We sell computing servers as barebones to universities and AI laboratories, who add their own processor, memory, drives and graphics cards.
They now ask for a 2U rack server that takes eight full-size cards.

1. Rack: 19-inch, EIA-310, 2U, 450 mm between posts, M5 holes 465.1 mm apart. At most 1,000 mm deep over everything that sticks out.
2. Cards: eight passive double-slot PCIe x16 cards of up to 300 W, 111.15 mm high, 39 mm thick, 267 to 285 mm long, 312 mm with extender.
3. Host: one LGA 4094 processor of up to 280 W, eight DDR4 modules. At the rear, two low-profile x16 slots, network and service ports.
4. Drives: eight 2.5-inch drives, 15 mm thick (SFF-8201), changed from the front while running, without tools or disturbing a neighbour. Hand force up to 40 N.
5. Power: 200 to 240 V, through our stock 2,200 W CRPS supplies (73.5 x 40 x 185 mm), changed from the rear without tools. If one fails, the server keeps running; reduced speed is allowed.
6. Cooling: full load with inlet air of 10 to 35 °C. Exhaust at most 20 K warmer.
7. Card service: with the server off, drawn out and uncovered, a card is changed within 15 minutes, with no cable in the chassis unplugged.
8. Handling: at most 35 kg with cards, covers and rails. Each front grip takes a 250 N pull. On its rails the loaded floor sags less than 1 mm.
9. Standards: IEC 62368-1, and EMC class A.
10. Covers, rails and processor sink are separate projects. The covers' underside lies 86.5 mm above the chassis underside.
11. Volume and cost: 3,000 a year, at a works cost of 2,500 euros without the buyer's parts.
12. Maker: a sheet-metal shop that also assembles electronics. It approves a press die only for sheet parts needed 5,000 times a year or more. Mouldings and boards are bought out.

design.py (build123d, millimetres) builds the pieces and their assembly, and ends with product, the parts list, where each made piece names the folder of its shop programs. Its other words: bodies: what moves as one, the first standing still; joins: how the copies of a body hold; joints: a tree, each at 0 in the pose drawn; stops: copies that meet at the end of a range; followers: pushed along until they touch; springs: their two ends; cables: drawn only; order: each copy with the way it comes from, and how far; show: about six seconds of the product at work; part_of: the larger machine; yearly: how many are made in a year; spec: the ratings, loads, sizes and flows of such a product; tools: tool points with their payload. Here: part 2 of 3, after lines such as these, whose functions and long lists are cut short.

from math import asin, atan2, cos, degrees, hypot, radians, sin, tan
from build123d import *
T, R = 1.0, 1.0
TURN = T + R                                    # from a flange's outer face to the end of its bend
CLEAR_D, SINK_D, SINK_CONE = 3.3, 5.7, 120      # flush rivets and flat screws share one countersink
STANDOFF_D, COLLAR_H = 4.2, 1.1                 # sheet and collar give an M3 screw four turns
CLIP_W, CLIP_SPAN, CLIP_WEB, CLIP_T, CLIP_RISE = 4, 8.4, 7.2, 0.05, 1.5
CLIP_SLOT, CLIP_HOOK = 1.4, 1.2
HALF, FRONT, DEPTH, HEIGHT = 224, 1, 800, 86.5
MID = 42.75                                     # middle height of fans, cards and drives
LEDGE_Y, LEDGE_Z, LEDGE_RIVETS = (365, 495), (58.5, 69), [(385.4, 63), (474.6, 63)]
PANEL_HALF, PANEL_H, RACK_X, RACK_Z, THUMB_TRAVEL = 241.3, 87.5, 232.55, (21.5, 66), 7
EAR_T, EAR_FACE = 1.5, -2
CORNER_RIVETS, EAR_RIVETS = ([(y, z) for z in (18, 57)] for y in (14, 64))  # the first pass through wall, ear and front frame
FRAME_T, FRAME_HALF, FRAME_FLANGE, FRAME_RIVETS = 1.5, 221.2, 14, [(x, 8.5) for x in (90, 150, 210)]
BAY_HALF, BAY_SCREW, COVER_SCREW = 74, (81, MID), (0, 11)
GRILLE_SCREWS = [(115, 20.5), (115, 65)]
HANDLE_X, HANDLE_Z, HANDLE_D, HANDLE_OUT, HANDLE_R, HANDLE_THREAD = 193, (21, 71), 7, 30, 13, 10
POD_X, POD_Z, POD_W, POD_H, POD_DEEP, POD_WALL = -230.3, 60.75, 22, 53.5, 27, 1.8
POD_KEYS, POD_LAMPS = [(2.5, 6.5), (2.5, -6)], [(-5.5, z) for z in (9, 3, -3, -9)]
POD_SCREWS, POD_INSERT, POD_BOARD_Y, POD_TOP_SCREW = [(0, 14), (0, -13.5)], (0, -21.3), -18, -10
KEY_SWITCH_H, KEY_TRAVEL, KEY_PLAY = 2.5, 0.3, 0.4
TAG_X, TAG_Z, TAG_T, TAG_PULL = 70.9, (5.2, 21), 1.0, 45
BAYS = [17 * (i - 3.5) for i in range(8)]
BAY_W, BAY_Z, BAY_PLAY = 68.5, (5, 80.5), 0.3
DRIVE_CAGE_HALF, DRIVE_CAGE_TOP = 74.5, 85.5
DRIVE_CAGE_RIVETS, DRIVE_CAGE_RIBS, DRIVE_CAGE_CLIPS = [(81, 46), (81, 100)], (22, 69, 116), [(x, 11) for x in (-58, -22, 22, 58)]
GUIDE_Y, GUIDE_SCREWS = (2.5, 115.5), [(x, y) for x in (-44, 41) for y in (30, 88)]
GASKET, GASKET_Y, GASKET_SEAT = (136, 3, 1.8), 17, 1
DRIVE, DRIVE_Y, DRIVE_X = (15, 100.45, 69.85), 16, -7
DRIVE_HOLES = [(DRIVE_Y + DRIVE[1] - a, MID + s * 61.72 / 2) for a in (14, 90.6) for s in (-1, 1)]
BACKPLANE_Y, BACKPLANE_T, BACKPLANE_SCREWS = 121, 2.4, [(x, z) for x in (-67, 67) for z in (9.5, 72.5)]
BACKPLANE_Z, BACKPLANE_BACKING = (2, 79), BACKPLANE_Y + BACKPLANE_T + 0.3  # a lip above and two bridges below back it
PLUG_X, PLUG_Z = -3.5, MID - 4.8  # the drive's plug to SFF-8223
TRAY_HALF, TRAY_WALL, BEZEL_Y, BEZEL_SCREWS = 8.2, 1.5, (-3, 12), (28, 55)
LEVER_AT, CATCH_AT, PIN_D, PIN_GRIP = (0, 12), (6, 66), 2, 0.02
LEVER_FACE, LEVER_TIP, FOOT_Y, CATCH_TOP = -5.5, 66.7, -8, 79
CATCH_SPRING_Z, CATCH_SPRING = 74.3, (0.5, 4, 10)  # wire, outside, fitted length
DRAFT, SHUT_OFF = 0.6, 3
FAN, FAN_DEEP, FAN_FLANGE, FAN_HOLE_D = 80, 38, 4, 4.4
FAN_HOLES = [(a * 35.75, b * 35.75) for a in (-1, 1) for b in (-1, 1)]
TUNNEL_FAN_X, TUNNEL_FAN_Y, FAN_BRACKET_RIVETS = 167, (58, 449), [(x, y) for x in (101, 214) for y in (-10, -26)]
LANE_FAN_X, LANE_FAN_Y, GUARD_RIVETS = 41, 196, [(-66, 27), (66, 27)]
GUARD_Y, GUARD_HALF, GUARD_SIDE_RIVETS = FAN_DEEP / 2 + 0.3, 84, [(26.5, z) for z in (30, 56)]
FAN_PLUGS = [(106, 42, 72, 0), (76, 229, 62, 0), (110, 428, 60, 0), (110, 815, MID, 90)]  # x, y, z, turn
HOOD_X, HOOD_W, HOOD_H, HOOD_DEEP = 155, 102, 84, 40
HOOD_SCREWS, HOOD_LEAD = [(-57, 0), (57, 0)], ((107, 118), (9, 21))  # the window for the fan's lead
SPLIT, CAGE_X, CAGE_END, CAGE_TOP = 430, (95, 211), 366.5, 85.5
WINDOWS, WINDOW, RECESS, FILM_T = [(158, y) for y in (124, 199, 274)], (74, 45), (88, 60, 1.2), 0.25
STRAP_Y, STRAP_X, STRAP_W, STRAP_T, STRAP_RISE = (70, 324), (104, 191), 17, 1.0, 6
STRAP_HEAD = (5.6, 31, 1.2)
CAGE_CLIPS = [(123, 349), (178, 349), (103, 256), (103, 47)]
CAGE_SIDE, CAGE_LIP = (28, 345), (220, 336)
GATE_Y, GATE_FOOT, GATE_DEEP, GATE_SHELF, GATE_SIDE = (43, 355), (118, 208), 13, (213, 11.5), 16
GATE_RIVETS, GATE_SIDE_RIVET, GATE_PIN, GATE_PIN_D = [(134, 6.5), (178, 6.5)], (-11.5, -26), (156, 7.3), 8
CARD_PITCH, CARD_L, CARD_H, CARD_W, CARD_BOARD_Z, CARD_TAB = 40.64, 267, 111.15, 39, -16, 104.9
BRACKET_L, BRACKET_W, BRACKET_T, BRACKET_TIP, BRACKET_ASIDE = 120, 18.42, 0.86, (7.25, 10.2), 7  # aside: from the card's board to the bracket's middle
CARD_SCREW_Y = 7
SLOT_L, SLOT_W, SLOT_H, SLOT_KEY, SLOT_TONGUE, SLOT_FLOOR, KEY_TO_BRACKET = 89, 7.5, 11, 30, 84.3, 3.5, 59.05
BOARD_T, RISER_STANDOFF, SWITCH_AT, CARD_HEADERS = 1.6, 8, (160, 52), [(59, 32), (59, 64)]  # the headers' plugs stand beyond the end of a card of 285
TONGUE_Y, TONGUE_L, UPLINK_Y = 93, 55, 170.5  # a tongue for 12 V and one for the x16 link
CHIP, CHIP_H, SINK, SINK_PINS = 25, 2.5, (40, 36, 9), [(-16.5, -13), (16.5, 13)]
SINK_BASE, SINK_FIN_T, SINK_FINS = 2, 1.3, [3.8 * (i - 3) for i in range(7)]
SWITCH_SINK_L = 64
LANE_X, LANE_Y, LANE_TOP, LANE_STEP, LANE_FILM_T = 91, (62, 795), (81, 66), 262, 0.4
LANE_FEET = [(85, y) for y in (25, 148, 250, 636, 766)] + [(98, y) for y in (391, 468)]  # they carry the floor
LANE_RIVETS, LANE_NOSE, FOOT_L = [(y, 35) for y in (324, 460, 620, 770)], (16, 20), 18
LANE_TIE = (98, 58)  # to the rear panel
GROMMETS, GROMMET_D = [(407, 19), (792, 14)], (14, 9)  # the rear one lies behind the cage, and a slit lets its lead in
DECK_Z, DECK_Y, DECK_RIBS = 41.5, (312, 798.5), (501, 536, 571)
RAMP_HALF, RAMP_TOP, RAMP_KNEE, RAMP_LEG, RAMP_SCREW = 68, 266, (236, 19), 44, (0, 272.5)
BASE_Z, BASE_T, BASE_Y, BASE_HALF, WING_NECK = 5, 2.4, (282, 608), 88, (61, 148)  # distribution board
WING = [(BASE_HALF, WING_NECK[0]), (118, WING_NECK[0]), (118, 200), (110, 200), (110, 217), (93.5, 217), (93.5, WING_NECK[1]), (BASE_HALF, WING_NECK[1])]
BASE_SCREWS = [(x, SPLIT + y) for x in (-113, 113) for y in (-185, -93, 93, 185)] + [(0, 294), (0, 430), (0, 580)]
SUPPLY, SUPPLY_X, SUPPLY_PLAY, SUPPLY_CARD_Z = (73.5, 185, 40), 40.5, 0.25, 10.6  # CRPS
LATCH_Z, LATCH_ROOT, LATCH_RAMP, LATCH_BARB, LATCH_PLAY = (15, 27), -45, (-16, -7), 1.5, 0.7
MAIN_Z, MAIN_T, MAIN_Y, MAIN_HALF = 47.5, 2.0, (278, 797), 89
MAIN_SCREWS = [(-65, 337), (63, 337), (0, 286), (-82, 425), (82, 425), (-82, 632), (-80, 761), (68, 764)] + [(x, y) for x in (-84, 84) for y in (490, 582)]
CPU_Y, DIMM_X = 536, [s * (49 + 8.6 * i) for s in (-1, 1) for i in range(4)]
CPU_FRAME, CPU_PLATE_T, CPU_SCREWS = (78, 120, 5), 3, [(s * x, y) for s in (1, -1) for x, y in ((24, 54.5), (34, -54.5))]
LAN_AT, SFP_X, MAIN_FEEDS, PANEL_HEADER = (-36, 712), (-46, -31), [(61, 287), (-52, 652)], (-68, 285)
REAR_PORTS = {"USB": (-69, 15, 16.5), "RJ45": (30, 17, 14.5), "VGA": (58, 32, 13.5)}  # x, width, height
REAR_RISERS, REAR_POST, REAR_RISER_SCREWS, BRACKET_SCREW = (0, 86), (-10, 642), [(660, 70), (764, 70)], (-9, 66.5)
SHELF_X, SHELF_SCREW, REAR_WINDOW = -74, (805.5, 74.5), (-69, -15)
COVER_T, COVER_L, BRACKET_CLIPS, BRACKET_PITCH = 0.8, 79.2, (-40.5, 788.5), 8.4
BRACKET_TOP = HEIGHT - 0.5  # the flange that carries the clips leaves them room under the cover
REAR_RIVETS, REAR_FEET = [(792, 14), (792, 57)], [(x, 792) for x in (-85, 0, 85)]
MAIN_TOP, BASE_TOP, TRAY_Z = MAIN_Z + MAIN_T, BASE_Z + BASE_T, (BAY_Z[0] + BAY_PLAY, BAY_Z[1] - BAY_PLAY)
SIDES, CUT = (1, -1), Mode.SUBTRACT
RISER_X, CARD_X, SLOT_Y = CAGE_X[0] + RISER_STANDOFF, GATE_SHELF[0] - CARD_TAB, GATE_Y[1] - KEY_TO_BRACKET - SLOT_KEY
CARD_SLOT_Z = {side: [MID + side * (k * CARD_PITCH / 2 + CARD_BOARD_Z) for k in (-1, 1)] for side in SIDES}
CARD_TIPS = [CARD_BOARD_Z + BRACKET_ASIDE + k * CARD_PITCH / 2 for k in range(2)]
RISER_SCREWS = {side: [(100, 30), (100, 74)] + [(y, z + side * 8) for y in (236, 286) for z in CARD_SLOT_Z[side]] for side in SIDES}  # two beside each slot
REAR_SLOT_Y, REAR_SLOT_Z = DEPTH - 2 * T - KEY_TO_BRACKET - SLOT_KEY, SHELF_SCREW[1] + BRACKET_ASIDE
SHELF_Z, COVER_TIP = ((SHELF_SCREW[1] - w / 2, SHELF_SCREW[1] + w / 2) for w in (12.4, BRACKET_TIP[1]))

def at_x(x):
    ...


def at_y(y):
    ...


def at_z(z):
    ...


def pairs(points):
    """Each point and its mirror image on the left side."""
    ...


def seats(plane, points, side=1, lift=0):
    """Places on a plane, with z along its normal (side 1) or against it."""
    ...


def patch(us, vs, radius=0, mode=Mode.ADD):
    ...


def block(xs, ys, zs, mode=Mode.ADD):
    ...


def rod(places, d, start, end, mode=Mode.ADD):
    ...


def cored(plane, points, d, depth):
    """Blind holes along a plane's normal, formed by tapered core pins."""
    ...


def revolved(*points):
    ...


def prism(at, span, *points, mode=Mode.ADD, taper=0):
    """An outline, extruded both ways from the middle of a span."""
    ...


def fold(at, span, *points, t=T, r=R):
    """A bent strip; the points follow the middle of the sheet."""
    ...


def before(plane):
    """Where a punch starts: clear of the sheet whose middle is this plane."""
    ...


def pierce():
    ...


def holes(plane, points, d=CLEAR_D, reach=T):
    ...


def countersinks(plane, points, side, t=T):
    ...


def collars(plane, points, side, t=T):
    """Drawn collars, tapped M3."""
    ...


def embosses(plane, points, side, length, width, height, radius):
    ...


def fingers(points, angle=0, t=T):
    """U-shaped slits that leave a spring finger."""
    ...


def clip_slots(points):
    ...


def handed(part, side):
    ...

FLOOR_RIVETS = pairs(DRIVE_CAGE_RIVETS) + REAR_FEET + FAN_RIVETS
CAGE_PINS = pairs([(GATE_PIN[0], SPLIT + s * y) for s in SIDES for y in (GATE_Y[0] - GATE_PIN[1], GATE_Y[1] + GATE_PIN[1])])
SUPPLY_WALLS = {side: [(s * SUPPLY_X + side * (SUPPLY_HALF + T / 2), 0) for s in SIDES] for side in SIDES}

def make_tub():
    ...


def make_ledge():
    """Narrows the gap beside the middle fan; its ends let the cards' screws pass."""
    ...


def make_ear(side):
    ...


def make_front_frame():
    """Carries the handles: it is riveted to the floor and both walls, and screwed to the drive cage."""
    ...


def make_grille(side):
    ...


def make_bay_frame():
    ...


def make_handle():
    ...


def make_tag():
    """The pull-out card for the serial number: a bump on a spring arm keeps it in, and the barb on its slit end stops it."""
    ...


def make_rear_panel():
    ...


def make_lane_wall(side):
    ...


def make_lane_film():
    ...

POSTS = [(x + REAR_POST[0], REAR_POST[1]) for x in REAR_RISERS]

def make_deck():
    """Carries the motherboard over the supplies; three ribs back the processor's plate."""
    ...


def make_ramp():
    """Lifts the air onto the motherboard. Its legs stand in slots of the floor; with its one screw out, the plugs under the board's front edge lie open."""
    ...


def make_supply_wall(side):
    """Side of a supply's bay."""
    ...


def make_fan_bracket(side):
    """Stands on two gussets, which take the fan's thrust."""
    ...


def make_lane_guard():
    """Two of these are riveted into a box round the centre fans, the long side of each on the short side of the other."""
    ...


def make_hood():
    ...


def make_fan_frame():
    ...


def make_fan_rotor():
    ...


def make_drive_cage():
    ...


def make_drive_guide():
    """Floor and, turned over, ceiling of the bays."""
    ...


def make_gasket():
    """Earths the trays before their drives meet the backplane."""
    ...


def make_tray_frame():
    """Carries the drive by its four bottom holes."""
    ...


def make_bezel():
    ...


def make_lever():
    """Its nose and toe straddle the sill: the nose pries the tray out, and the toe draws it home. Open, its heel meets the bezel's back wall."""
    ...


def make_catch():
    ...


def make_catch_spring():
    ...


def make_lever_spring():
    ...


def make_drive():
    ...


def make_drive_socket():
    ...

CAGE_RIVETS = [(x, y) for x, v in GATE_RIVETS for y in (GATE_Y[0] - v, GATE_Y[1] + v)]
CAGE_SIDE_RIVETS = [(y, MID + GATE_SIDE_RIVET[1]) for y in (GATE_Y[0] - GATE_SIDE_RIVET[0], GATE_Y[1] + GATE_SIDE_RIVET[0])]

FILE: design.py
def make_cage(side):
    """Its side carries the riser: it steps over the distribution board, backs the lower slot, and is riveted to both gates."""
    (inner, outer), z, (start, end) = CAGE_X, CAGE_TOP - T / 2, CAGE_SIDE
    x, step, lip, knee = inner + T / 2, BASE_TOP + 3.1, 1.5 * T + 0.3, 28
    with BuildPart() as cage:
        prism(at_z, (CAGE_TOP - T, CAGE_TOP), (inner + TURN, start), (103, start), (123, 0.5), (outer, 0.5), (outer, CAGE_END), (104, CAGE_END), (104, end), (inner + TURN, end))
        fold(at_y, CAGE_SIDE, (x + 4, z), (x, z), (x, knee))
        prism(at_x, (inner, inner + T), (start, knee), (start, step), (CAGE_LIP[0], step), (CAGE_LIP[0], lip + 2.5), (end + 5, lip + 2.5), (end + 5, knee - 5), (end, knee))
        fold(at_y, CAGE_LIP, (x, 6), (x, lip), (RISER_X - 1, lip))
        embosses(at_z(z), WINDOWS, -1, *RECESS, 4)
        with BuildSketch(before(at_z(z))):
            with Locations(*WINDOWS):
                RectangleRounded(*WINDOW, 10)
            with Locations(*[(u, y) for y in STRAP_Y for u in (STRAP_X[0] + 5, STRAP_X[1] - 5)]):
                RectangleRounded(10, STRAP_W + 4, 1.5)
            fingers([(u, GATE_Y[1] + GATE_RIVETS[0][1]) for u in (121, 146, 167, 191)], 180)
            clip_slots(CAGE_CLIPS)
            patch((101, 104), (158, 220))
            with Locations((187, 7)):
                Circle(2)
        pierce()
        with BuildSketch(before(at_x(x))):
            with Locations((300, 74), (316, 74), (336, 74)):
                Circle(4.5)
        pierce()
        holes(at_x(x), RISER_SCREWS[side], STANDOFF_D)
        countersinks(at_x(x), CAGE_SIDE_RIVETS, -1)
        countersinks(at_z(z), CAGE_RIVETS, 1)
    return handed(cage.part, side)


def make_gate():
    """Stands at each end of a cage: the cards are screwed to its shelf, their brackets' tips pass through its side, and its foot finds a pin."""
    z, shelf, side = CAGE_TOP - MID - 1.5 * T, GATE_SHELF[0] - T / 2, CAGE_X[0] + 1.5 * T
    with BuildPart() as gate:
        fold(at_x, GATE_FOOT, (GATE_DEEP, -z), (T / 2, -z), (T / 2, z), (GATE_DEEP, z))
        fold(at_z, (1.5 - z, z - 1.5), (side, -GATE_SIDE), (side, T / 2), (shelf, T / 2), (shelf, GATE_SHELF[1]))
        for tip in (s * CARD_PITCH / 2 + v for s in SIDES for v in CARD_TIPS):
            block((side - T, side + 1.5), (-BRACKET_T - 0.3, T), (tip - BRACKET_TIP[1] / 2 - 0.3, tip + BRACKET_TIP[1] / 2 + 0.3), CUT)
        with BuildSketch(before(at_y(T / 2))):
            for s in SIDES:
                patch((RISER_X + 7, shelf - 6), (s * 2, s * (z - 5)), 3)
        pierce()
        for s in SIDES:
            holes(at_z(s * z), GATE_RIVETS)
            holes(at_z(s * z), [GATE_PIN], GATE_PIN_D + 0.6)
            holes(at_x(side), [(GATE_SIDE_RIVET[0], s * GATE_SIDE_RIVET[1])])
        collars(at_x(shelf), [(CARD_SCREW_Y, CARD_PITCH / 2 * (i - 1.5)) for i in range(4)], -1)
    return gate.part


def make_window_film():
    with BuildPart() as film:
        with BuildSketch():
            RectangleRounded(RECESS[0], WINDOWS[-1][1] - WINDOWS[0][1] + RECESS[1], 4)
        extrude(amount=-FILM_T)
    return film.part


STRAP_HALF = (STRAP_X[1] - STRAP_X[0]) / 2
STRAP_END = STRAP_HALF + 3.6
STRAP_LINE = [(-STRAP_END, -T - STRAP_T / 2), (3.2 - STRAP_HALF, -T - STRAP_T / 2), (9 - STRAP_HALF, STRAP_RISE - 3.4), (-14, STRAP_RISE)]
STRAP_LINE += [(-x, z) for x, z in STRAP_LINE[::-1]]


def make_strap():
    """Its ends slide outward in their slots, so that it lies flat under the cover."""
    length, width, thickness = STRAP_HEAD
    with BuildPart() as strap:
        fold(at_y, (-STRAP_W / 2, STRAP_W / 2), *STRAP_LINE, t=STRAP_T, r=3.5)
        for s in SIDES:  # T-heads under the cage's top
            block((s * STRAP_END, s * (STRAP_END - length)), (-width / 2, width / 2), (-T - thickness, -T))
    return strap.part


def make_clip():
    """Earthing spring that stands on the web between two slots."""
    y, under, crown = CLIP_SPAN / 2, -T - CLIP_T / 2, 0.6
    knee = CLIP_RISE - (CLIP_RISE - CLIP_T) * (y - crown) / (CLIP_WEB / 2 - crown)
    half = [(crown, CLIP_RISE), (y, knee), (y, under), (y + CLIP_HOOK, under)]
    with BuildPart() as clip:
        fold(at_x, (-CLIP_W / 2, CLIP_W / 2), *[(-u, z) for u, z in half[::-1]], *half, t=CLIP_T, r=2 * CLIP_T)
    return clip.part


def make_card():
    """A passive double-slot card with its bracket and extender."""
    z, length, tab = CARD_W / 2, GATE_Y[1] - GATE_Y[0], CARD_TAB
    slot, shoulder = SLOT_Y - GATE_Y[1], tab - BRACKET_L + BRACKET_TIP[0]
    with BuildPart() as card:
        block((12.7, CARD_H), (-CARD_L, 0), (-z, z))
        with Locations((61.9, -CARD_L / 2, 3)), GridLocations(11.9, 0, 8, 1):
            Box(10.9, CARD_L, 29, mode=CUT)
        block((0, 13), (slot - 42.1, slot + 42.1), (CARD_BOARD_Z - 0.785, CARD_BOARD_Z + 0.785))
        block((0, 8.4), (slot + SLOT_KEY - 0.95, slot + SLOT_KEY + 0.95), (-z, z), CUT)
        block((shoulder, 13), (-BRACKET_T, 0), (CARD_TIPS[0] - BRACKET_W / 2, CARD_TIPS[1] + BRACKET_W / 2))
        for tip in CARD_TIPS:
            block((tab - BRACKET_L, shoulder), (-BRACKET_T, 0), (tip - BRACKET_TIP[1] / 2, tip + BRACKET_TIP[1] / 2))
        block((50, tab + BRACKET_T), (-length, -CARD_L), (-z, 1.5 - z))
        for y, s in ((0, 1), (-length, -1)):
            block((tab, tab + BRACKET_T), (y - s, y + s * 11), (-z, z))
            holes(at_x(tab), [(y + s * CARD_SCREW_Y, k * CARD_PITCH / 4) for k in SIDES], 4.4)
    return card.part

def make_card_slot(length=SLOT_L, width=SLOT_W, keyed=True):
    """A card-edge socket with a funnel at its mouth."""
    with BuildPart() as slot:
        with BuildSketch():
            Rectangle(length, width)
        extrude(amount=SLOT_H)
        with BuildSketch(at_z(SLOT_H)):
            Rectangle(length - 2, 4.2)
        extrude(amount=-1.2, taper=45, mode=CUT)
        block((2.2 - length / 2, length / 2 - 2.2), (-0.9, 0.9), (3, SLOT_H), CUT)
        if keyed:
            block((SLOT_KEY - 0.85, SLOT_KEY + 0.85), (-1, 1), (0, SLOT_H - 1.2))
    return slot.part


def make_chip():
    with BuildPart() as chip:
        with BuildSketch():
            Rectangle(CHIP, CHIP)
        extrude(amount=CHIP_H)
    return chip.part


def make_chip_sink(length):
    with BuildPart() as sink:
        with BuildSketch(at_y(0)):
            patch((-SINK[0] / 2, SINK[0] / 2), (0, SINK_BASE))
            for x in SINK_FINS:
                patch((x - SINK_FIN_T / 2, x + SINK_FIN_T / 2), (0, SINK[2]))
        extrude(amount=length / 2, both=True)
        holes(at_z(0), SINK_PINS, 3.2, SINK_BASE)
    return sink.part


def make_push_pin(board):
    grip = SINK_BASE + CHIP_H + board
    return revolved((0, 6), (2.8, 6), (2.8, 5), (2.3, 5), (2.3, 0), (1.5, 0), (1.5, -grip), (2, -grip), (1, -grip - 1.5), (0, -grip - 1.5))


# ---- Rear slots: PCIe low profile ----

REAR_CLIPS, REAR_FINGERS = ([(BRACKET_CLIPS[0] + k * BRACKET_PITCH, BRACKET_CLIPS[1]) for k in ks] for ks in ((-3, 0, 3), (-2, -1, 1, 2)))


def make_riser_bracket():
    x, y, top, low = -T / 2, DEPTH - 1.5 * T, HEIGHT - T / 2, 65.5
    shelf, post, seat = SHELF_X + T / 2, MAIN_TOP + 12 + T / 2, BRACKET_TOP - T / 2
    with BuildPart() as bracket:
        fold(at_z, (low, seat - 1.5), (x, REAR_POST[1] - 7), (x, y), (shelf + 1.5, y))
        block((BRACKET_SCREW[0] - 5, BRACKET_SCREW[0] + 5), (y - T / 2, y + T / 2), (BRACKET_SCREW[1] - 3.8, low))
        block((-2.5, T), (y - 1.7, DEPTH), (COVER_TIP[0] - 0.4, COVER_TIP[1] + 0.4), CUT)  # takes the tip of a card's bracket
        fold(at_z, SHELF_Z, (shelf + 4, y), (shelf, y), (shelf, SHELF_SCREW[0] + 5))
        fold(at_y, (REAR_POST[1] + 9, y - 3), (x, top - 4), (x, top), (-7.5, top))
        fold(at_x, (SHELF_X + 4, -11), (y, seat - 4), (y, seat), (DEPTH - 19, seat))
        fold(at_y, (REAR_POST[1] - 7, REAR_POST[1] + 7), (x, low + 1), (x, post), (REAR_POST[0] - 5, post))
        with BuildSketch(before(at_y(y))):
            patch(REAR_WINDOW, SHELF_Z)
        pierce()
        with BuildSketch(before(at_z(seat))):
            fingers(REAR_FINGERS, -90)
            clip_slots(REAR_CLIPS)
        pierce()
        with BuildSketch(before(at_x(x))):
            with Locations((712, 76)), GridLocations(7, 6, 12, 2):
                Rectangle(4.5, 3.5)
        pierce()
        holes(at_x(x), REAR_RISER_SCREWS, STANDOFF_D)
        holes(at_z(post), [REAR_POST])
        collars(at_y(y), [BRACKET_SCREW], 1)
        collars(at_x(shelf), [SHELF_SCREW], 1)
    return bracket.part


def make_slot_cover():
    x, y, z = SHELF_X - COVER_T / 2, DEPTH - 2 * T - COVER_T / 2, SHELF_SCREW[1]
    with BuildPart() as cover:
        block((x + 1.5 * COVER_T, -13), (y - COVER_T / 2, y + COVER_T / 2), (z - BRACKET_W / 2, z + BRACKET_W / 2))
        block((-13, SHELF_X - COVER_T + COVER_L), (y - COVER_T / 2, y + COVER_T / 2), COVER_TIP)
        fold(at_z, SHELF_Z, (x + 4, y), (x, y), (x, SHELF_SCREW[0] + 5), t=COVER_T, r=COVER_T)
        with BuildSketch(before(at_y(y))):
            with Locations((sum(REAR_WINDOW) / 2, z)), GridLocations(6.1, 4.6, 9, 3):
                Rectangle(4.8, 3.3)
        pierce()
        holes(at_x(x), [SHELF_SCREW])
    return cover.part


# ---- Control pod ----

def make_pod():
    inside = POD_DEEP - POD_WALL
    floor = at_y(-inside)
    with BuildPart() as pod:
        with BuildSketch(at_y(0)):
            RectangleRounded(POD_W, POD_H, 2.5)
        extrude(amount=POD_DEEP, taper=DRAFT)
        fillet(pod.edges().group_by(Axis.Y)[0], 1.5)
        with BuildSketch(at_y(0)):
            RectangleRounded(POD_W - 2 * POD_WALL, POD_H - 2 * POD_WALL, 1)
        extrude(amount=inside, taper=DRAFT, mode=CUT)
        for points, d, end in ((POD_SCREWS, 4.8, POD_BOARD_Y - BOARD_T), ([POD_INSERT], 7.8, 0)):
            with BuildSketch(floor):
                with Locations(*points):
                    Circle(d / 2)
            extrude(amount=-inside - end, taper=DRAFT)
        cored(at_y(POD_BOARD_Y - BOARD_T), POD_SCREWS, 1.8, 5.5)
        cored(at_y(0), [POD_INSERT], 3.4, inside - 1)
        cored(at_y(0), [POD_INSERT], 4, 5)
        with BuildSketch(at_y(-POD_DEEP)):  # seat of the legend
            RectangleRounded(POD_W - 6, 31, 2)
        extrude(amount=-0.3, mode=CUT)
        holes(floor, POD_KEYS, 6.4, POD_WALL)
        holes(floor, POD_LAMPS, 2, POD_WALL)
        top = POD_H / 2 + POD_TOP_SCREW * sin(radians(DRAFT))
        countersinks(at_z(top - 1), [(-1.5, POD_TOP_SCREW)], 1, 2.2)
    return pod.part


def make_key():
    stem = POD_DEEP - POD_WALL + POD_BOARD_Y - BOARD_T - KEY_SWITCH_H
    return revolved((0, -stem), (1.2, -stem), (1.2, -1.6), (3.8, -1.6), (3.8, -KEY_PLAY), (3, -KEY_PLAY), (3, POD_WALL + 0.2), (2.6, POD_WALL + 0.6), (0, POD_WALL + 0.6))


# ---- Boards ----

def board(outline, screws, thickness=BOARD_T, pegs=(), slots=(), screw_d=3.2):
    with BuildPart() as pcb:
        with BuildSketch() as shape:
            Polygon(*outline, align=None)
            fillet(shape.vertices(), 0.5)
            with Locations(*screws):
                Circle(screw_d / 2, mode=CUT)
            for peg in pegs:  # of the large connectors
                with Locations(peg):
                    Circle(1.5, mode=CUT)
            for us, vs, radius in slots:
                patch(us, vs, radius, CUT)
        extrude(amount=thickness, dir=(0, 0, 1))
    return pcb.part


def box_outline(us, vs):
    return [(us[0], vs[0]), (us[1], vs[0]), (us[1], vs[1]), (us[0], vs[1])]


def make_motherboard():
    (a, b), (c, d) = MAIN_FEEDS
    pegs = [peg for s in SIDES for peg in ((a + s * 8.35, b - 1.75), (c - 1.75, d + s * 8.35), (REAR_PORTS["RJ45"][0] + s * 6.35, DEPTH - 7.1), (REAR_PORTS["VGA"][0] + s * 12.5, DEPTH - 6.45))]
    sinks = [(LAN_AT[0] + x, LAN_AT[1] + y) for x, y in SINK_PINS] + [(x, CPU_Y + y) for x, y in CPU_SCREWS]
    return board(box_outline((-MAIN_HALF, MAIN_HALF), MAIN_Y), MAIN_SCREWS + POSTS + sinks, MAIN_T, pegs)


def make_base_board():
    right = [(x, SPLIT - y) for x, y in WING[-2::-1]] + [(x, SPLIT + y) for x, y in WING] + [(BASE_HALF, BASE_Y[1])]
    return board(right + [(-x, y) for x, y in right[::-1]], BASE_SCREWS, BASE_T)


TONGUE_Z, REAR_TONGUE_Z = BASE_TOP + SLOT_FLOOR, MAIN_TOP + SLOT_FLOOR


def tongue(middle, length, tip):
    neck = tip - SLOT_FLOOR + SLOT_H + 1.5
    return [(middle - length / 2, neck), (middle - length / 2, tip), (middle + length / 2, tip), (middle + length / 2, neck)]


def key_notch(middle, tip):
    """Of a PCIe edge seen from its side B, with pin 1 on the left."""
    return (middle - SLOT_KEY - 0.95, middle - SLOT_KEY + 0.95), (tip - 2, tip + 8.4), 0.9


def make_gpu_riser(side):
    edge, step = tongue(TONGUE_Y, TONGUE_L, TONGUE_Z) + tongue(UPLINK_Y, SLOT_TONGUE, TONGUE_Z), SLOT_Y - SLOT_L / 2 - 3
    outline = [(48, edge[0][1]), *edge, (step, edge[0][1]), (step, 2), (316, 2), (316, 83), (48, 83)]
    pins = [(side * SWITCH_AT[0] - y, SWITCH_AT[1] + x) for x, y in SINK_PINS]
    return board([(side * y, z) for y, z in outline], [(side * y, z) for y, z in RISER_SCREWS[side]] + pins, slots=[key_notch(side * UPLINK_Y, TONGUE_Z)])


def make_rear_riser():
    edge, top = tongue(REAR_SLOT_Y, SLOT_TONGUE, REAR_TONGUE_Z), REAR_SLOT_Z + SLOT_W / 2
    outline = [(654, edge[0][1]), *edge, (770, edge[0][1]), (770, top), (654, top)]
    return board([(-y, z) for y, z in outline], [(-y, z) for y, z in REAR_RISER_SCREWS], slots=[key_notch(-REAR_SLOT_Y, REAR_TONGUE_Z)])


def make_backplane():
    vents = [((x + 1.5, x + 8.5), (26, 58), 2) for x in BAYS]
    return board(box_outline((-72, 72), BACKPLANE_Z), BACKPLANE_SCREWS, BACKPLANE_T, slots=vents)


def make_control_board():
    return board(box_outline((-8.5, 8.5), (-16.8, 17.5)), POD_SCREWS, screw_d=2.4)


# ---- Bought parts ----

def make_cpu_socket():
    with BuildPart() as socket:
        block((-31, 31), (-40, 40), (0, 5))
    return socket.part


def make_cpu_frame():
    """Load frame of the 4094-contact socket, with its three screws and the four nuts for the sink."""
    with BuildPart() as frame:
        with BuildSketch():
            RectangleRounded(*CPU_FRAME)
            with Locations(*CPU_SCREWS):
                Circle(CLEAR_D / 2, mode=CUT)
        extrude(amount=2)
        with BuildSketch():
            RectangleRounded(72, 98, 6)
        extrude(amount=7.5)
        block((-31, 31), (-40, 40), (0, 7.5), CUT)
        rod(seats(at_z(0), pairs([(34, 55), (24, -54)])), 6.5, 0, 8)
        rod(seats(at_z(0), [(0, 54), (-13, 54), (13, 54)]), 6, 0, 9)
        rod(seats(at_x(0), [(-54, 4)]), 5, -17, 17)
    return frame.part


def make_cpu_plate():
    """Takes the load frame's screws under the board."""
    with BuildPart() as plate:
        with BuildSketch():
            RectangleRounded(*CPU_FRAME)
            RectangleRounded(44, 78, 3, mode=CUT)
            Rectangle(44, 30)
            with Locations(*CPU_SCREWS):
                Circle(1.5, mode=CUT)
        extrude(amount=-CPU_PLATE_T)
    return plate.part


def make_cpu_cap():
    with BuildPart() as cap:
        block((-30.5, 30.5), (-39.5, 39.5), (5, 9))
        with BuildSketch(at_z(9)):
            RectangleRounded(48, 62, 3)
        extrude(amount=1.5, taper=30)
    return cap.part


def make_dimm_slot():
    """DDR4, 288 contacts, for a module of 133.35."""
    with BuildPart() as slot:
        block((-3.2, 3.2), (-71, 71), (0, 6.2))
        for s in SIDES:
            block((-3.2, 3.2), (s * 64, s * 71), (0, 13))
        block((-0.8, 0.8), (-66.9, 66.9), (2.4, 13), CUT)
    return slot.part


def make_dimm_latch():
    with BuildPart() as latch:
        prism(at_x, (-2.6, 2.6), (71, 2), (73.5, 2), (74.5, 14), (79, 18), (79, 20.5), (67.5, 20.5), (67.5, 13), (71, 13))
    return latch.part


def make_sfp_cage():
    with BuildPart() as cage:
        block((-7.25, 7.25), (-48.8, 0), (0, 9.45))
        block((-7, 7), (-48.5, 0), (0.25, 9.2), CUT)
        block((-5.6, 5.6), (-47.6, -38.4), (0.25, 5.4))
        block((-4.7, 4.7), (-44.4, -38.4), (2.35, 3.65), CUT)  # takes the card of an SFP module that lies on the cage's floor
    return cage.part


def make_usb_port():
    """Two USB-A sockets, one above the other."""
    with BuildPart() as port:
        block((-7, 7), (-17.5, 0), (0, 15.6))
        for z in (1.3, 9.1):
            block((-6.25, 6.25), (-16.5, 0), (z, z + 5.12), CUT)
            block((-5.55, 5.55), (-17, -1), (z + 2.6, z + 4.4))
    return port.part


def make_rj45_port():
    with BuildPart() as port:
        block((-8, 8), (-21.3, 0), (0, 13.5))
        block((-5.9, 5.9), (-13, 0), (4.4, 11.3), CUT)
        block((-3.2, 3.2), (-13, 0), (1.8, 4.5), CUT)
        rod(seats(at_z(0), pairs([(6.35, -7.1)])), 2.8, 0, -MAIN_T)
    return port.part


def make_vga_port():
    with BuildPart() as port:
        block((-15.4, 15.4), (-12, 0), (0, 12.5))
        prism(at_y, (0, 5.8), (-8.2, 10.2), (8.2, 10.2), (7, 2.3), (-7, 2.3))
        holes(at_y(5.8), [(2.29 * (i - 2) + 0.57 * (2 * abs(j) - 1), 6.25 + 1.98 * j) for i in range(5) for j in (-1, 0, 1)], 1, 4)
        nuts = seats(at_y(0), pairs([(12.5, 6.25)]))  # for the plug's screws
        rod(nuts, 4.8, 0, -5)
        rod(nuts, 2.8, 0, -5, CUT)
        rod(seats(at_z(0), pairs([(12.5, -6.45)])), 2.8, 0, -MAIN_T)
    return port.part


def make_supply():
    """CRPS module with its card edge, C20 inlet and fan opening."""
    x, (_, length, height) = SUPPLY[0] / 2, SUPPLY
    with BuildPart() as supply:
        block((-x, x), (-length, 0), (0, height))
        block((-31.8, 31.8), (-length - 7.5, -length), (SUPPLY_CARD_Z - T - 0.785, SUPPLY_CARD_Z - T + 0.785))
        block((x - 4, x), (LATCH_ROOT, 0), (LATCH_Z[0] - 0.5, LATCH_Z[1] + 0.5), CUT)
        block((7, 28), (-20, 0), (5.5, 34.5), CUT)
        for u, z in ((13.5, 13.5), (13.5, 26.5), (21.5, 20)):
            block((u - 1, u + 1), (-20, -3), (z - 3, z + 3))
        rod(seats(at_y(0), [(-16, 20)]), 37, 0, 3, CUT)
    return supply.part


def make_supply_handle():
    with BuildPart() as handle:
        fold(at_z, (16, 24), (-26, -3), (-26, 22), (3.6, 22), (3.6, 0), t=2, r=6)
    return handle.part


def make_supply_latch():
    x = SUPPLY[0] / 2
    with BuildPart() as latch:
        prism(at_z, LATCH_Z, (x - 0.8, LATCH_ROOT), (x - 0.2, LATCH_ROOT), (x - 0.2, LATCH_RAMP[0]), (x + LATCH_BARB, LATCH_RAMP[1]), (x - 0.2, LATCH_RAMP[1]), (x - 0.2, 16), (x - 0.8, 16))
    return latch.part


def make_supply_socket():
    z = SUPPLY_CARD_Z - BASE_TOP
    with BuildPart() as socket:
        block((-35, 35), (-19, 0), (0, 8))
        block((-32.1, 32.1), (-8.5, 0), (z - 0.9, z + 0.9), CUT)
        with BuildSketch(at_y(0)):
            patch((-33.5, 33.5), (z - 2.3, z + 2.3))
        extrude(amount=1.4, taper=45, mode=CUT)
    return socket.part


def cross_recess(top, size):
    for xs, ys in (((-size, size), (-0.35, 0.35)), ((-0.35, 0.35), (-size, size))):
        block(xs, ys, (top - size, top), CUT)


def make_pan_screw(d, length, head, height):
    with BuildPart() as screw:
        add(revolved((0, -length), (d / 2, -length), (d / 2, 0), (head / 2, 0), (head / 2, 0.45 * height), (0.29 * head, height), (0, height)))
        cross_recess(height, 0.45 * d)
    return screw.part


def flush_head(d):
    return [(d / 2, (d - SINK_D) / 2 / tan(radians(SINK_CONE / 2))), (SINK_D / 2, 0), (0, 0)]


def make_flat_screw(length):
    with BuildPart() as screw:
        add(revolved((0, -length), (1.5, -length), *flush_head(3)))
        cross_recess(0, 1.1)
    return screw.part


def make_rivet(grip):
    """As set, with the bulb behind the sheets."""
    with BuildPart() as rivet:
        add(revolved((0, -grip - 1.8), (1.5, -grip - 1.8), (2.3, -grip - 0.8), (2.3, -grip), (1.6, -grip), *flush_head(3.2)))
        rod([Pos()], 1.6, -1, 0, CUT)
    return rivet.part


def make_bush(outside, bore, length):
    return revolved((bore / 2, 0), (outside / 2, 0), (outside / 2, length), (bore / 2, length))


def make_spacer():
    with BuildPart() as spacer:
        with BuildSketch():
            RegularPolygon(2.5, 6, major_radius=False)
            Circle(1.5, mode=CUT)
        extrude(amount=12)
        rod([Pos()], 3, -6, 4)
    return spacer.part


def make_ferrule():
    """Its knurl is pressed into the ear, and it keeps the screw captive."""
    return revolved((2.6, -EAR_T), (4.05, -EAR_T), (4.05, 0), (5, 0), (5, 1.5), (4, 1.5), (4, 13), (2.6, 13))


def make_thumbscrew():
    with BuildPart() as screw:
        add(revolved((0, -EAR_T), (2.5, -EAR_T), (2.5, 20), (4.2, 20), (4.2, 9.5), (6.5, 9.5), (6.5, 22), (5.5, 23), (0, 23)))
        with Locations((0, 0, 15)), PolarLocations(6.6, 24):
            Box(0.6, 0.6, 11, rotation=(0, 0, 45), mode=CUT)
        cross_recess(23, 2.4)
    return screw.part


def make_fan_plug():
    with BuildPart() as plug:
        block((-5.5, 5.5), (-3, 3), (-8, 8))
        block((-2.5, 2.5), (-4.2, -3), (-6, 4))
        block((-2.8, 2.8), (-0.9, 0.9), (-8, 8), CUT)
    return plug.part


def make_fan_mount():
    grip = T + FAN_FLANGE
    return revolved((0, 1.5), (3.5, 1.5), (3.5, 0), (FAN_HOLE_D / 2, 0), (FAN_HOLE_D / 2, -grip), (2.8, -grip), (1.2, -grip - 4), (0, -grip - 4))


def make_grommet(d):
    seat, bore, rim, lip = d / 2, d / 2 - 1.5, d / 2 + 1.5, 1.2
    return revolved((bore, lip), (rim, lip), (rim, 0), (seat, 0), (seat, -T), (rim, -T), (rim, -T - lip), (bore, -T - lip))


def make_tray_pin():
    return revolved((0, 0), (PIN_D / 2, 0), (PIN_D / 2, 15.8), (PIN_D / 2 - 0.1, 16), (0, 16))


def make_guide_pin():
    r = GATE_PIN_D / 2
    return revolved((0, 0), (r + 0.05, 0), (r + 0.05, T), (r, T), (r, 13), (0.3, 20), (0, 20))


def make_switch():
    with BuildPart() as switch:
        block((-2.6, 2.6), (-2.6, 2.6), (0, 1.8))
        rod([Pos()], 2.6, 1.2 - KEY_TRAVEL, 1.8, CUT)
    return switch.part


def make_plunger():
    return revolved((0, 1.2), (1.25, 1.2), (1.25, KEY_SWITCH_H), (0, KEY_SWITCH_H))


# ---- Where the repeated units stand ----

def spots(points, z=0):
    return seats(at_z(z), points)


def within(places, inner):
    return [p * q for p in places for q in inner]


def on_walls(points, half=HALF):
    return [p for s in SIDES for p in seats(at_x(s * half), points, s)]


def upright(x, side):
    """A board on edge, with its parts toward +x (side 1) or -x."""
    return Plane((x, 0, 0), x_dir=(0, side, 0), z_dir=(side, 0, 0)).location


ABOUT_Z = Rot(0, 0, 180)
TRAYS, SUPPLIES = spots([(x, 0) for x in BAYS]), spots(pairs([(SUPPLY_X, DEPTH)]), T)
CAGES = [(Pos(0, SPLIT, 0) * Rot(0, 0, angle), side) for side in SIDES for angle in (0, 180)]
CARD_SETS = [place * Pos(0, 0, MID) * Rot(0, 0 if side > 0 else 180, 0) for place, side in CAGES]
RISERS = [(place * upright(side * RISER_X, side), side) for place, side in CAGES]
SWITCHES = [place * Pos(side * SWITCH_AT[0], SWITCH_AT[1], BOARD_T) * Rot(0, 0, 90) for place, side in RISERS]
GUIDES = [Pos(0, 0, BAY_Z[0]), Pos(0, sum(GUIDE_Y), BAY_Z[1]) * Rot(180, 0, 0)]
REAR_BRACKETS = spots([(x, 0) for x in REAR_RISERS])
REAR_BOARDS = within(REAR_BRACKETS, [upright(-4, -1)])

FANS = [Pos(x, y, MID) for x, y in pairs([(TUNNEL_FAN_X, y) for y in TUNNEL_FAN_Y]) + pairs([(LANE_FAN_X, LANE_FAN_Y + GUARD_Y)])
        + pairs([(HOOD_X, DEPTH + HOOD_DEEP - T)])]
GUARDS, HOODS = [Pos(0, LANE_FAN_Y, 0) * turn for turn in (Pos(), ABOUT_Z)], spots(pairs([(HOOD_X, DEPTH)]), MID)
POD = Pos(POD_X, EAR_FACE, POD_Z)
CONTROL = POD * at_y(POD_BOARD_Y).location
CPU, LAN = Pos(0, CPU_Y, MAIN_TOP), Pos(*LAN_AT, MAIN_TOP)
DIMMS = spots([(x, CPU_Y) for x in DIMM_X], MAIN_TOP)
THUMBS = seats(at_y(EAR_FACE), pairs([(RACK_X, RACK_Z[0])]))

def in_cages(plane_of, points, side=1):
    """Seats at the same points of all four cages."""
    return [place * p for place, hand in CAGES for p in seats(plane_of, [(hand * x, y) for x, y in points], side)]


def riser_screws(z):
    return [place * Pos(side * y, v, z) for place, side in RISERS for y, v in RISER_SCREWS[side]]


def under_risers(y):
    """Sockets on the distribution board, with pin 1 where the risers have it."""
    return [place * Pos(side * (RISER_X + BOARD_T / 2), y, BASE_TOP) * Rot(0, 0, -90 * side) for place, side in CAGES]


if __name__ == "__main__":
    rivet, flat_screw = make_rivet(2 * T), make_flat_screw(4)
    screw_4, screw_5, screw_6, screw_8 = (make_pan_screw(3, n, 5.6, 2.4) for n in (4, 5, 6, 8))
    standoff = {n: make_bush(STANDOFF_D, 3, n) for n in (4, 5, 6, RISER_STANDOFF)}
    bracket = {side: make_fan_bracket(side) for side in SIDES}
    cage, riser = {side: make_cage(side) for side in SIDES}, {side: make_gpu_riser(side) for side in SIDES}
    guide, catch, mount, clip, slot = make_drive_guide(), make_catch(), make_fan_mount(), make_clip(), make_card_slot()
    chip = make_chip()

    def at(places, part):
        return [place * part for place in places]

    assembly = Compound(children=[
        Location() * make_tub(),  # Tub-1
        Location() * make_rear_panel(),  # Rear panel-1
        *at([Pos(0, SPLIT, 0) * turn * Pos(HALF - T, 0, 0) for turn in (Pos(), ABOUT_Z)], make_ledge()),  # Wall ledge
        *at(on_walls(REAR_RIVETS + LEDGE_RIVETS), rivet),  # Wall rivet
        *at(seats(at_z(0), FLOOR_RIVETS, -1), rivet),  # Floor rivet
        *at(spots(CAGE_PINS), make_guide_pin()),  # Guide pin
        Location() * make_ear(1),  # Right ear-1
        Location() * make_ear(-1),  # Left ear-1
        *at(on_walls(EAR_RIVETS), make_rivet(T + EAR_T)),  # Ear rivet
        *at(on_walls(CORNER_RIVETS), make_rivet(T + EAR_T + FRAME_T)),  # Corner rivet
        *at(THUMBS, make_ferrule()),  # Ferrule
        *at(THUMBS, make_thumbscrew()),  # Thumbscrew
        Location() * make_front_frame(),  # Front frame-1
        *at(seats(at_z(0), pairs(FRAME_RIVETS), -1), make_rivet(T + FRAME_T)),  # Frame rivet
        Location() * make_grille(1),  # Right grille-1
        Location() * make_grille(-1),  # Left grille-1
        Location() * make_bay_frame(),  # Bay frame-1
        *at(seats(at_y(0), pairs(GRILLE_SCREWS)), flat_screw),  # Grille screw
        *at(seats(at_y(0), pairs([BAY_SCREW])), make_flat_screw(6)),  # Bay screw
        *at(spots(pairs([(HANDLE_X, 0)]), HANDLE_Z[0]), make_handle()),  # Handle
        *at(seats(at_y(FRONT + FRAME_T), pairs([(HANDLE_X, z) for z in HANDLE_Z]), -1), make_pan_screw(4, 10, 8, 3.1)),  # Handle screw
        Pos(TAG_X, 0, 0) * make_tag(),  # Label card-1
        POD * make_pod(),  # Pod-1
        *at(within([POD], seats(at_y(0), [POD_INSERT], -1)), make_bush(4, 3, -4)),  # Pod insert
        *at(within([POD], seats(at_y(EAR_T), [POD_INSERT], -1) + spots([(-1.5, POD_TOP_SCREW)], POD_H / 2)), make_flat_screw(6)),  # Pod screw
        CONTROL * make_control_board(),  # Control board-1
        *at(within([CONTROL], seats(at_z(0), POD_SCREWS, -1)), make_pan_screw(2.2, 6.5, 4.2, 1.8)),  # Control board screw
        *at(within([CONTROL], spots(POD_KEYS, BOARD_T)), make_switch()),  # Switch
        *at(within([CONTROL], spots(POD_KEYS, BOARD_T)), make_plunger()),  # Switch plunger
        *at(within([POD], seats(at_y(POD_WALL - POD_DEEP), POD_KEYS)), make_key()),  # Button
        Location() * make_drive_cage(),  # Drive cage-1
        *at(GUIDES, guide),  # Drive guide
        *at([place * Pos(0, y, -GASKET_SEAT) for place, y in zip(GUIDES, (GASKET_Y, sum(GUIDE_Y) - GASKET_Y))], make_gasket()),  # Bay gasket
        *at(spots(GUIDE_SCREWS) + seats(at_z(DRIVE_CAGE_TOP), GUIDE_SCREWS, -1), standoff[4]),  # Guide standoff
        *at(spots(GUIDE_SCREWS, BAY_Z[0]) + seats(at_z(BAY_Z[1]), GUIDE_SCREWS, -1), flat_screw),  # Guide screw
        at_y(BACKPLANE_Y + BACKPLANE_T).location * make_backplane(),  # Backplane-1
        *at(seats(at_y(BACKPLANE_Y), [(x + PLUG_X, PLUG_Z) for x in BAYS]), make_drive_socket()),  # Drive connector
        *at(seats(at_y(BACKPLANE_Y + BACKPLANE_T), BACKPLANE_SCREWS, -1), screw_6),  # Backplane screw
        *at(TRAYS, make_tray_frame()),  # Tray frame
        *at(TRAYS, make_bezel()),  # Tray bezel
        *at(TRAYS, make_lever()),  # Tray lever
        *at(TRAYS[:6], catch),  # Blue catch
        *at(TRAYS[6:], catch),  # Orange catch
        *at(within(TRAYS, seats(at_x(-8), [LEVER_AT, CATCH_AT])), make_tray_pin()),  # Tray pin
        *at(within(TRAYS, [Pos(0, *LEVER_AT)]), make_lever_spring()),  # Lever spring
        *at(within(TRAYS, seats(at_y(LEVER_FACE), [(0, CATCH_SPRING_Z)], -1)), make_catch_spring()),  # Catch spring
        *at(within(TRAYS, seats(at_y(BEZEL_Y[1] + T), [(0, z) for z in BEZEL_SCREWS], -1)), make_pan_screw(2.9, 9.5, 5.5, 2.4)),  # Bezel screw
        *at(TRAYS, make_drive()),  # Drive
        *at(within(TRAYS, seats(at_x(DRIVE_X - T), DRIVE_HOLES, -1)), flat_screw),  # Drive screw
        *at(spots([(0, y) for y in TUNNEL_FAN_Y]), bracket[1]),  # Right fan bracket
        *at(spots([(0, y) for y in TUNNEL_FAN_Y]), bracket[-1]),  # Left fan bracket
        *at(GUARDS, make_lane_guard()),  # Fan guard
        *at(within(GUARDS, seats(at_x(GUARD_HALF), [(-y, z) for y, z in GUARD_SIDE_RIVETS])), rivet),  # Guard rivet
        *at(HOODS, make_hood()),  # Fan hood
        *at(within(HOODS, seats(at_y(T), HOOD_SCREWS, -1)), screw_4),  # Hood screw
        *at(FANS, make_fan_frame()),  # Fan
        *at(FANS, make_fan_rotor()),  # Fan rotor
        *at(within(FANS, seats(at_y(T), FAN_HOLES, -1)), mount),  # Fan mount
        *at([Pos(s * x, y, z) * Rot(0, 0, s * turn) for x, y, z, turn in FAN_PLUGS for s in SIDES], make_fan_plug()),  # Fan plug
        Pos(0, 0, BASE_Z) * make_base_board(),  # Distribution board-1
        *at(spots(BASE_SCREWS), standoff[5]),  # Base standoff
        *at(spots(BASE_SCREWS, BASE_TOP), screw_6),  # Base screw
        *at(under_risers(TONGUE_Y), make_card_slot(TONGUE_L + 5, 9, False)),  # Cage connector
        *at(under_risers(UPLINK_Y), slot),  # Uplink slot
        *at(spots(pairs([(SUPPLY_X, BASE_Y[1] + 6)]), BASE_TOP), make_supply_socket()),  # Supply connector
        *at(SUPPLIES, make_supply()),  # Supply
        *at(SUPPLIES, make_supply_handle()),  # Supply handle
        *at(SUPPLIES, make_supply_latch()),  # Supply latch
        *at(spots(SUPPLY_WALLS[1]), make_supply_wall(1)),  # Supply wall
        *at(spots(SUPPLY_WALLS[-1]), make_supply_wall(-1)),  # Plain supply wall
        Location() * make_lane_wall(1),  # Right lane wall-1
        Location() * make_lane_wall(-1),  # Left lane wall-1
        *at(spots(pairs([(LANE_X - LANE_FILM_T / 2, 0)])), make_lane_film()),  # Lane film
        *at(on_walls(GROMMETS[:1], LANE_X + T), make_grommet(GROMMET_D[0])),  # Grommet
        *at(on_walls(GROMMETS[1:], LANE_X + T), make_grommet(GROMMET_D[1])),  # Rear grommet
        Location() * make_deck(),  # Deck-1
        Location() * make_ramp(),  # Air ramp-1
        Pos(*RAMP_SCREW, DECK_Z + 2 * T) * screw_5,  # Ramp screw-1
        *at(on_walls(LANE_RIVETS, LANE_X + T), rivet),  # Deck rivet
        *at(seats(at_z(0), pairs(LANE_FEET), -1) + seats(at_y(DEPTH), pairs([LANE_TIE]), -1), flat_screw),  # Lane screw
        *at(spots(MAIN_SCREWS + POSTS, DECK_Z), standoff[6]),  # Deck standoff
        Pos(0, 0, MAIN_Z) * make_motherboard(),  # Motherboard-1
        *at(spots(MAIN_SCREWS, MAIN_TOP), screw_6),  # Motherboard screw
        CPU * make_cpu_socket(),  # Processor socket-1
        CPU * make_cpu_frame(),  # Load frame-1
        CPU * make_cpu_cap(),  # Socket cap-1
        Pos(0, CPU_Y, MAIN_Z) * make_cpu_plate(),  # Socket backplate-1
        *at(within([CPU], spots(CPU_SCREWS, 2)), screw_8),  # Load frame screw
        *at(DIMMS, make_dimm_slot()),  # Memory slot
        *at(within(DIMMS, [Pos(), ABOUT_Z]), make_dimm_latch()),  # Memory ejector
        *at(spots([(x, DEPTH) for x in SFP_X], MAIN_TOP), make_sfp_cage()),  # SFP cage
        Pos(REAR_PORTS["USB"][0], DEPTH, MAIN_TOP) * make_usb_port(),  # USB port-1
        Pos(REAR_PORTS["RJ45"][0], DEPTH, MAIN_TOP) * make_rj45_port(),  # RJ45 port-1
        Pos(REAR_PORTS["VGA"][0], DEPTH, MAIN_TOP) * make_vga_port(),  # VGA port-1
        LAN * chip,  # Network chip-1
        LAN * Pos(0, 0, CHIP_H) * make_chip_sink(SINK[1]),  # Chip sink-1
        *at(within([LAN], spots(SINK_PINS, CHIP_H + SINK_BASE)), make_push_pin(MAIN_T)),  # Long push pin
        *at(within(REAR_BRACKETS, [Pos(-4 - BOARD_T / 2, REAR_SLOT_Y, MAIN_TOP) * Rot(0, 0, 90)]), slot),  # Riser slot
        *at(spots(POSTS, MAIN_TOP), make_spacer()),  # Riser post
        *at(REAR_BRACKETS, make_riser_bracket()),  # Riser bracket
        *at(within(REAR_BRACKETS, seats(at_x(0), REAR_RISER_SCREWS, -1)), standoff[4]),  # Bracket standoff
        *at(REAR_BOARDS, make_rear_riser()),  # Rear riser
        *at(within(REAR_BOARDS, [Pos(-REAR_SLOT_Y, REAR_SLOT_Z, BOARD_T) * ABOUT_Z]), slot),  # Rear card slot
        *at(within(REAR_BOARDS, spots([(-y, z) for y, z in REAR_RISER_SCREWS], BOARD_T)), screw_5),  # Rear riser screw
        *at(REAR_BRACKETS, make_slot_cover()),  # Slot cover
        *at(within(REAR_BRACKETS, seats(at_x(SHELF_X - COVER_T), [SHELF_SCREW], -1)), screw_5),  # Slot cover screw
        *at(within(REAR_BRACKETS, seats(at_y(DEPTH), [BRACKET_SCREW], -1) + spots([REAR_POST], MAIN_TOP + 12 + T)), screw_5),  # Bracket screw
        *at([place for place, side in CAGES[:2]], cage[1]),  # Cage A
        *at([place for place, side in CAGES[2:]], cage[-1]),  # Cage B
        *at(within(CARD_SETS, [Pos(0, GATE_Y[1], 0), Pos(0, GATE_Y[0], 0) * Rot(180, 0, 0)]), make_gate()),  # Card gate
        *at(in_cages(at_z(CAGE_TOP), CAGE_RIVETS), rivet),  # Gate rivet
        *at([place * p for place, side in CAGES for p in seats(at_x(side * CAGE_X[0]), CAGE_SIDE_RIVETS, -side)], rivet),  # Side rivet
        *at(in_cages(at_z(CAGE_TOP - T - RECESS[2]), WINDOWS[1:2]), make_window_film()),  # Window film
        *at(in_cages(at_z(CAGE_TOP), [(sum(STRAP_X) / 2, y) for y in STRAP_Y]), make_strap()),  # Strap

        *at(in_cages(at_z(CAGE_TOP), CAGE_CLIPS) + spots(DRIVE_CAGE_CLIPS, DRIVE_CAGE_TOP) + within(REAR_BRACKETS, spots(REAR_CLIPS, BRACKET_TOP)), clip),  # Earthing clip
        *at(riser_screws(-RISER_STANDOFF), standoff[RISER_STANDOFF]),  # Cage standoff
        *at([place for place, side in RISERS[:2]], riser[1]),  # GPU riser A
        *at([place for place, side in RISERS[2:]], riser[-1]),  # GPU riser B
        *at(riser_screws(BOARD_T), screw_5),  # Riser screw
        *at([place * Pos(side * SLOT_Y, z, BOARD_T) * Rot(0, 0, 90 - side * 90) for place, side in RISERS for z in CARD_SLOT_Z[side]], slot),  # GPU slot

        *at(SWITCHES, chip),  # Switch chip
        *at(within(SWITCHES, [Pos(0, 0, CHIP_H)]), make_chip_sink(SWITCH_SINK_L)),  # Switch sink
        *at(within(SWITCHES, spots(SINK_PINS, CHIP_H + SINK_BASE)), make_push_pin(BOARD_T)),  # Push pin
        *at(within(CARD_SETS, [Pos(CARD_X, GATE_Y[1], k * CARD_PITCH / 2) for k in (-1, 1)]), make_card()),  # GPU card
        *at(within(CARD_SETS, seats(at_x(GATE_SHELF[0] + BRACKET_T), [(y, k * 0.75 * CARD_PITCH) for y in (GATE_Y[0] - CARD_SCREW_Y, GATE_Y[1] + CARD_SCREW_Y) for k in SIDES])), screw_5),  # Card screw
    ])


# ---- The product ----

def nth(name, k=0, each=1):
    """The k-th set of so many copies."""
    return [f"{name}-{k * each + i + 1}" for i in range(each)]


def first(name, count):
    return nth(name, 0, count)


def some(name, start, end):
    return first(name, end)[start:]


def one(name, k=0):
    return f"{name}-{k + 1}"


def joined(copies, to, how):
    return [[copy, to, how] for copy in copies]


def put(copies, way, travel, **more):
    return {"put": copies if isinstance(copies, list) else [copies], "from": list(way), "travel": travel, **more}


def group(name, start, *steps):
    return {"group": name, "steps": [{"put": [start]}, *steps]}


def point(place, *xyz):
    return tuple((place * Pos(*xyz)).position)


def way_of(place, *xyz):
    return tuple(round(a - b, 6) for a, b in zip(point(place, *xyz), point(place, 0, 0, 0)))


def made(names, material, finish, **more):
    return {n: {"folder": n.lower().replace(" ", "_"), "material": material, "finish": finish, **more} for n in names}


def bought(names, what, finish="zinc steel", **more):
    return {n: {"bought": what, "finish": finish, **more} for n in names}


def thread(d, start, end, male=True, pitch=0.5):
    return {"male": male, "d": d, "pitch": pitch, "from": [0, 0, start], "to": [0, 0, end]}


UP, DOWN, RIGHT, LEFT, AHEAD, BEHIND = (0, 0, 1), (0, 0, -1), (1, 0, 0), (-1, 0, 0), (0, -1, 0), (0, 1, 0)
GALVANISED, BLACK = "galvanised steel DX51D", "#1c1c1e plastic"
FAN_NAME, SUPPLY_NAME = "fan 80 x 38 12 V 50 W 130 CFM 1100 Pa", "CRPS power supply 2200 W 12 V 178 A with C20 inlet, fuse and latch"
SOCKET_NAME, DIMM_NAME = "processor socket LGA 4094 with load frame and cap", "DDR4 DIMM socket 288 with ejectors"
THUMB_NAME, SWITCH_NAME = "captive panel thumbscrew M5, knurled press-in ferrule", "tactile switch 5.2 x 5.2 x 2.5, 1.6 N"

pieces = {
    **made(["Tub", "Rear panel", "Wall ledge", "Front frame", "Drive cage", "Drive guide", "Tray frame", "Right fan bracket", "Left fan bracket",
            "Fan guard", "Fan hood", "Right lane wall", "Left lane wall", "Supply wall", "Plain supply wall", "Deck", "Air ramp", "Riser bracket", "Slot cover",
            "Cage A", "Cage B", "Card gate"], GALVANISED, "zinc steel"),
    **made(["Right ear", "Left ear", "Right grille", "Left grille", "Bay frame"], "steel DC01", "black paint"),
    **made(["Handle"], "mild steel S235", "chrome"),
    **made(["Pod", "Tray bezel", "Tray lever"], "PC-ABS V0", BLACK),
    **made(["Button"], "PC-ABS V0", "#77787c plastic"),
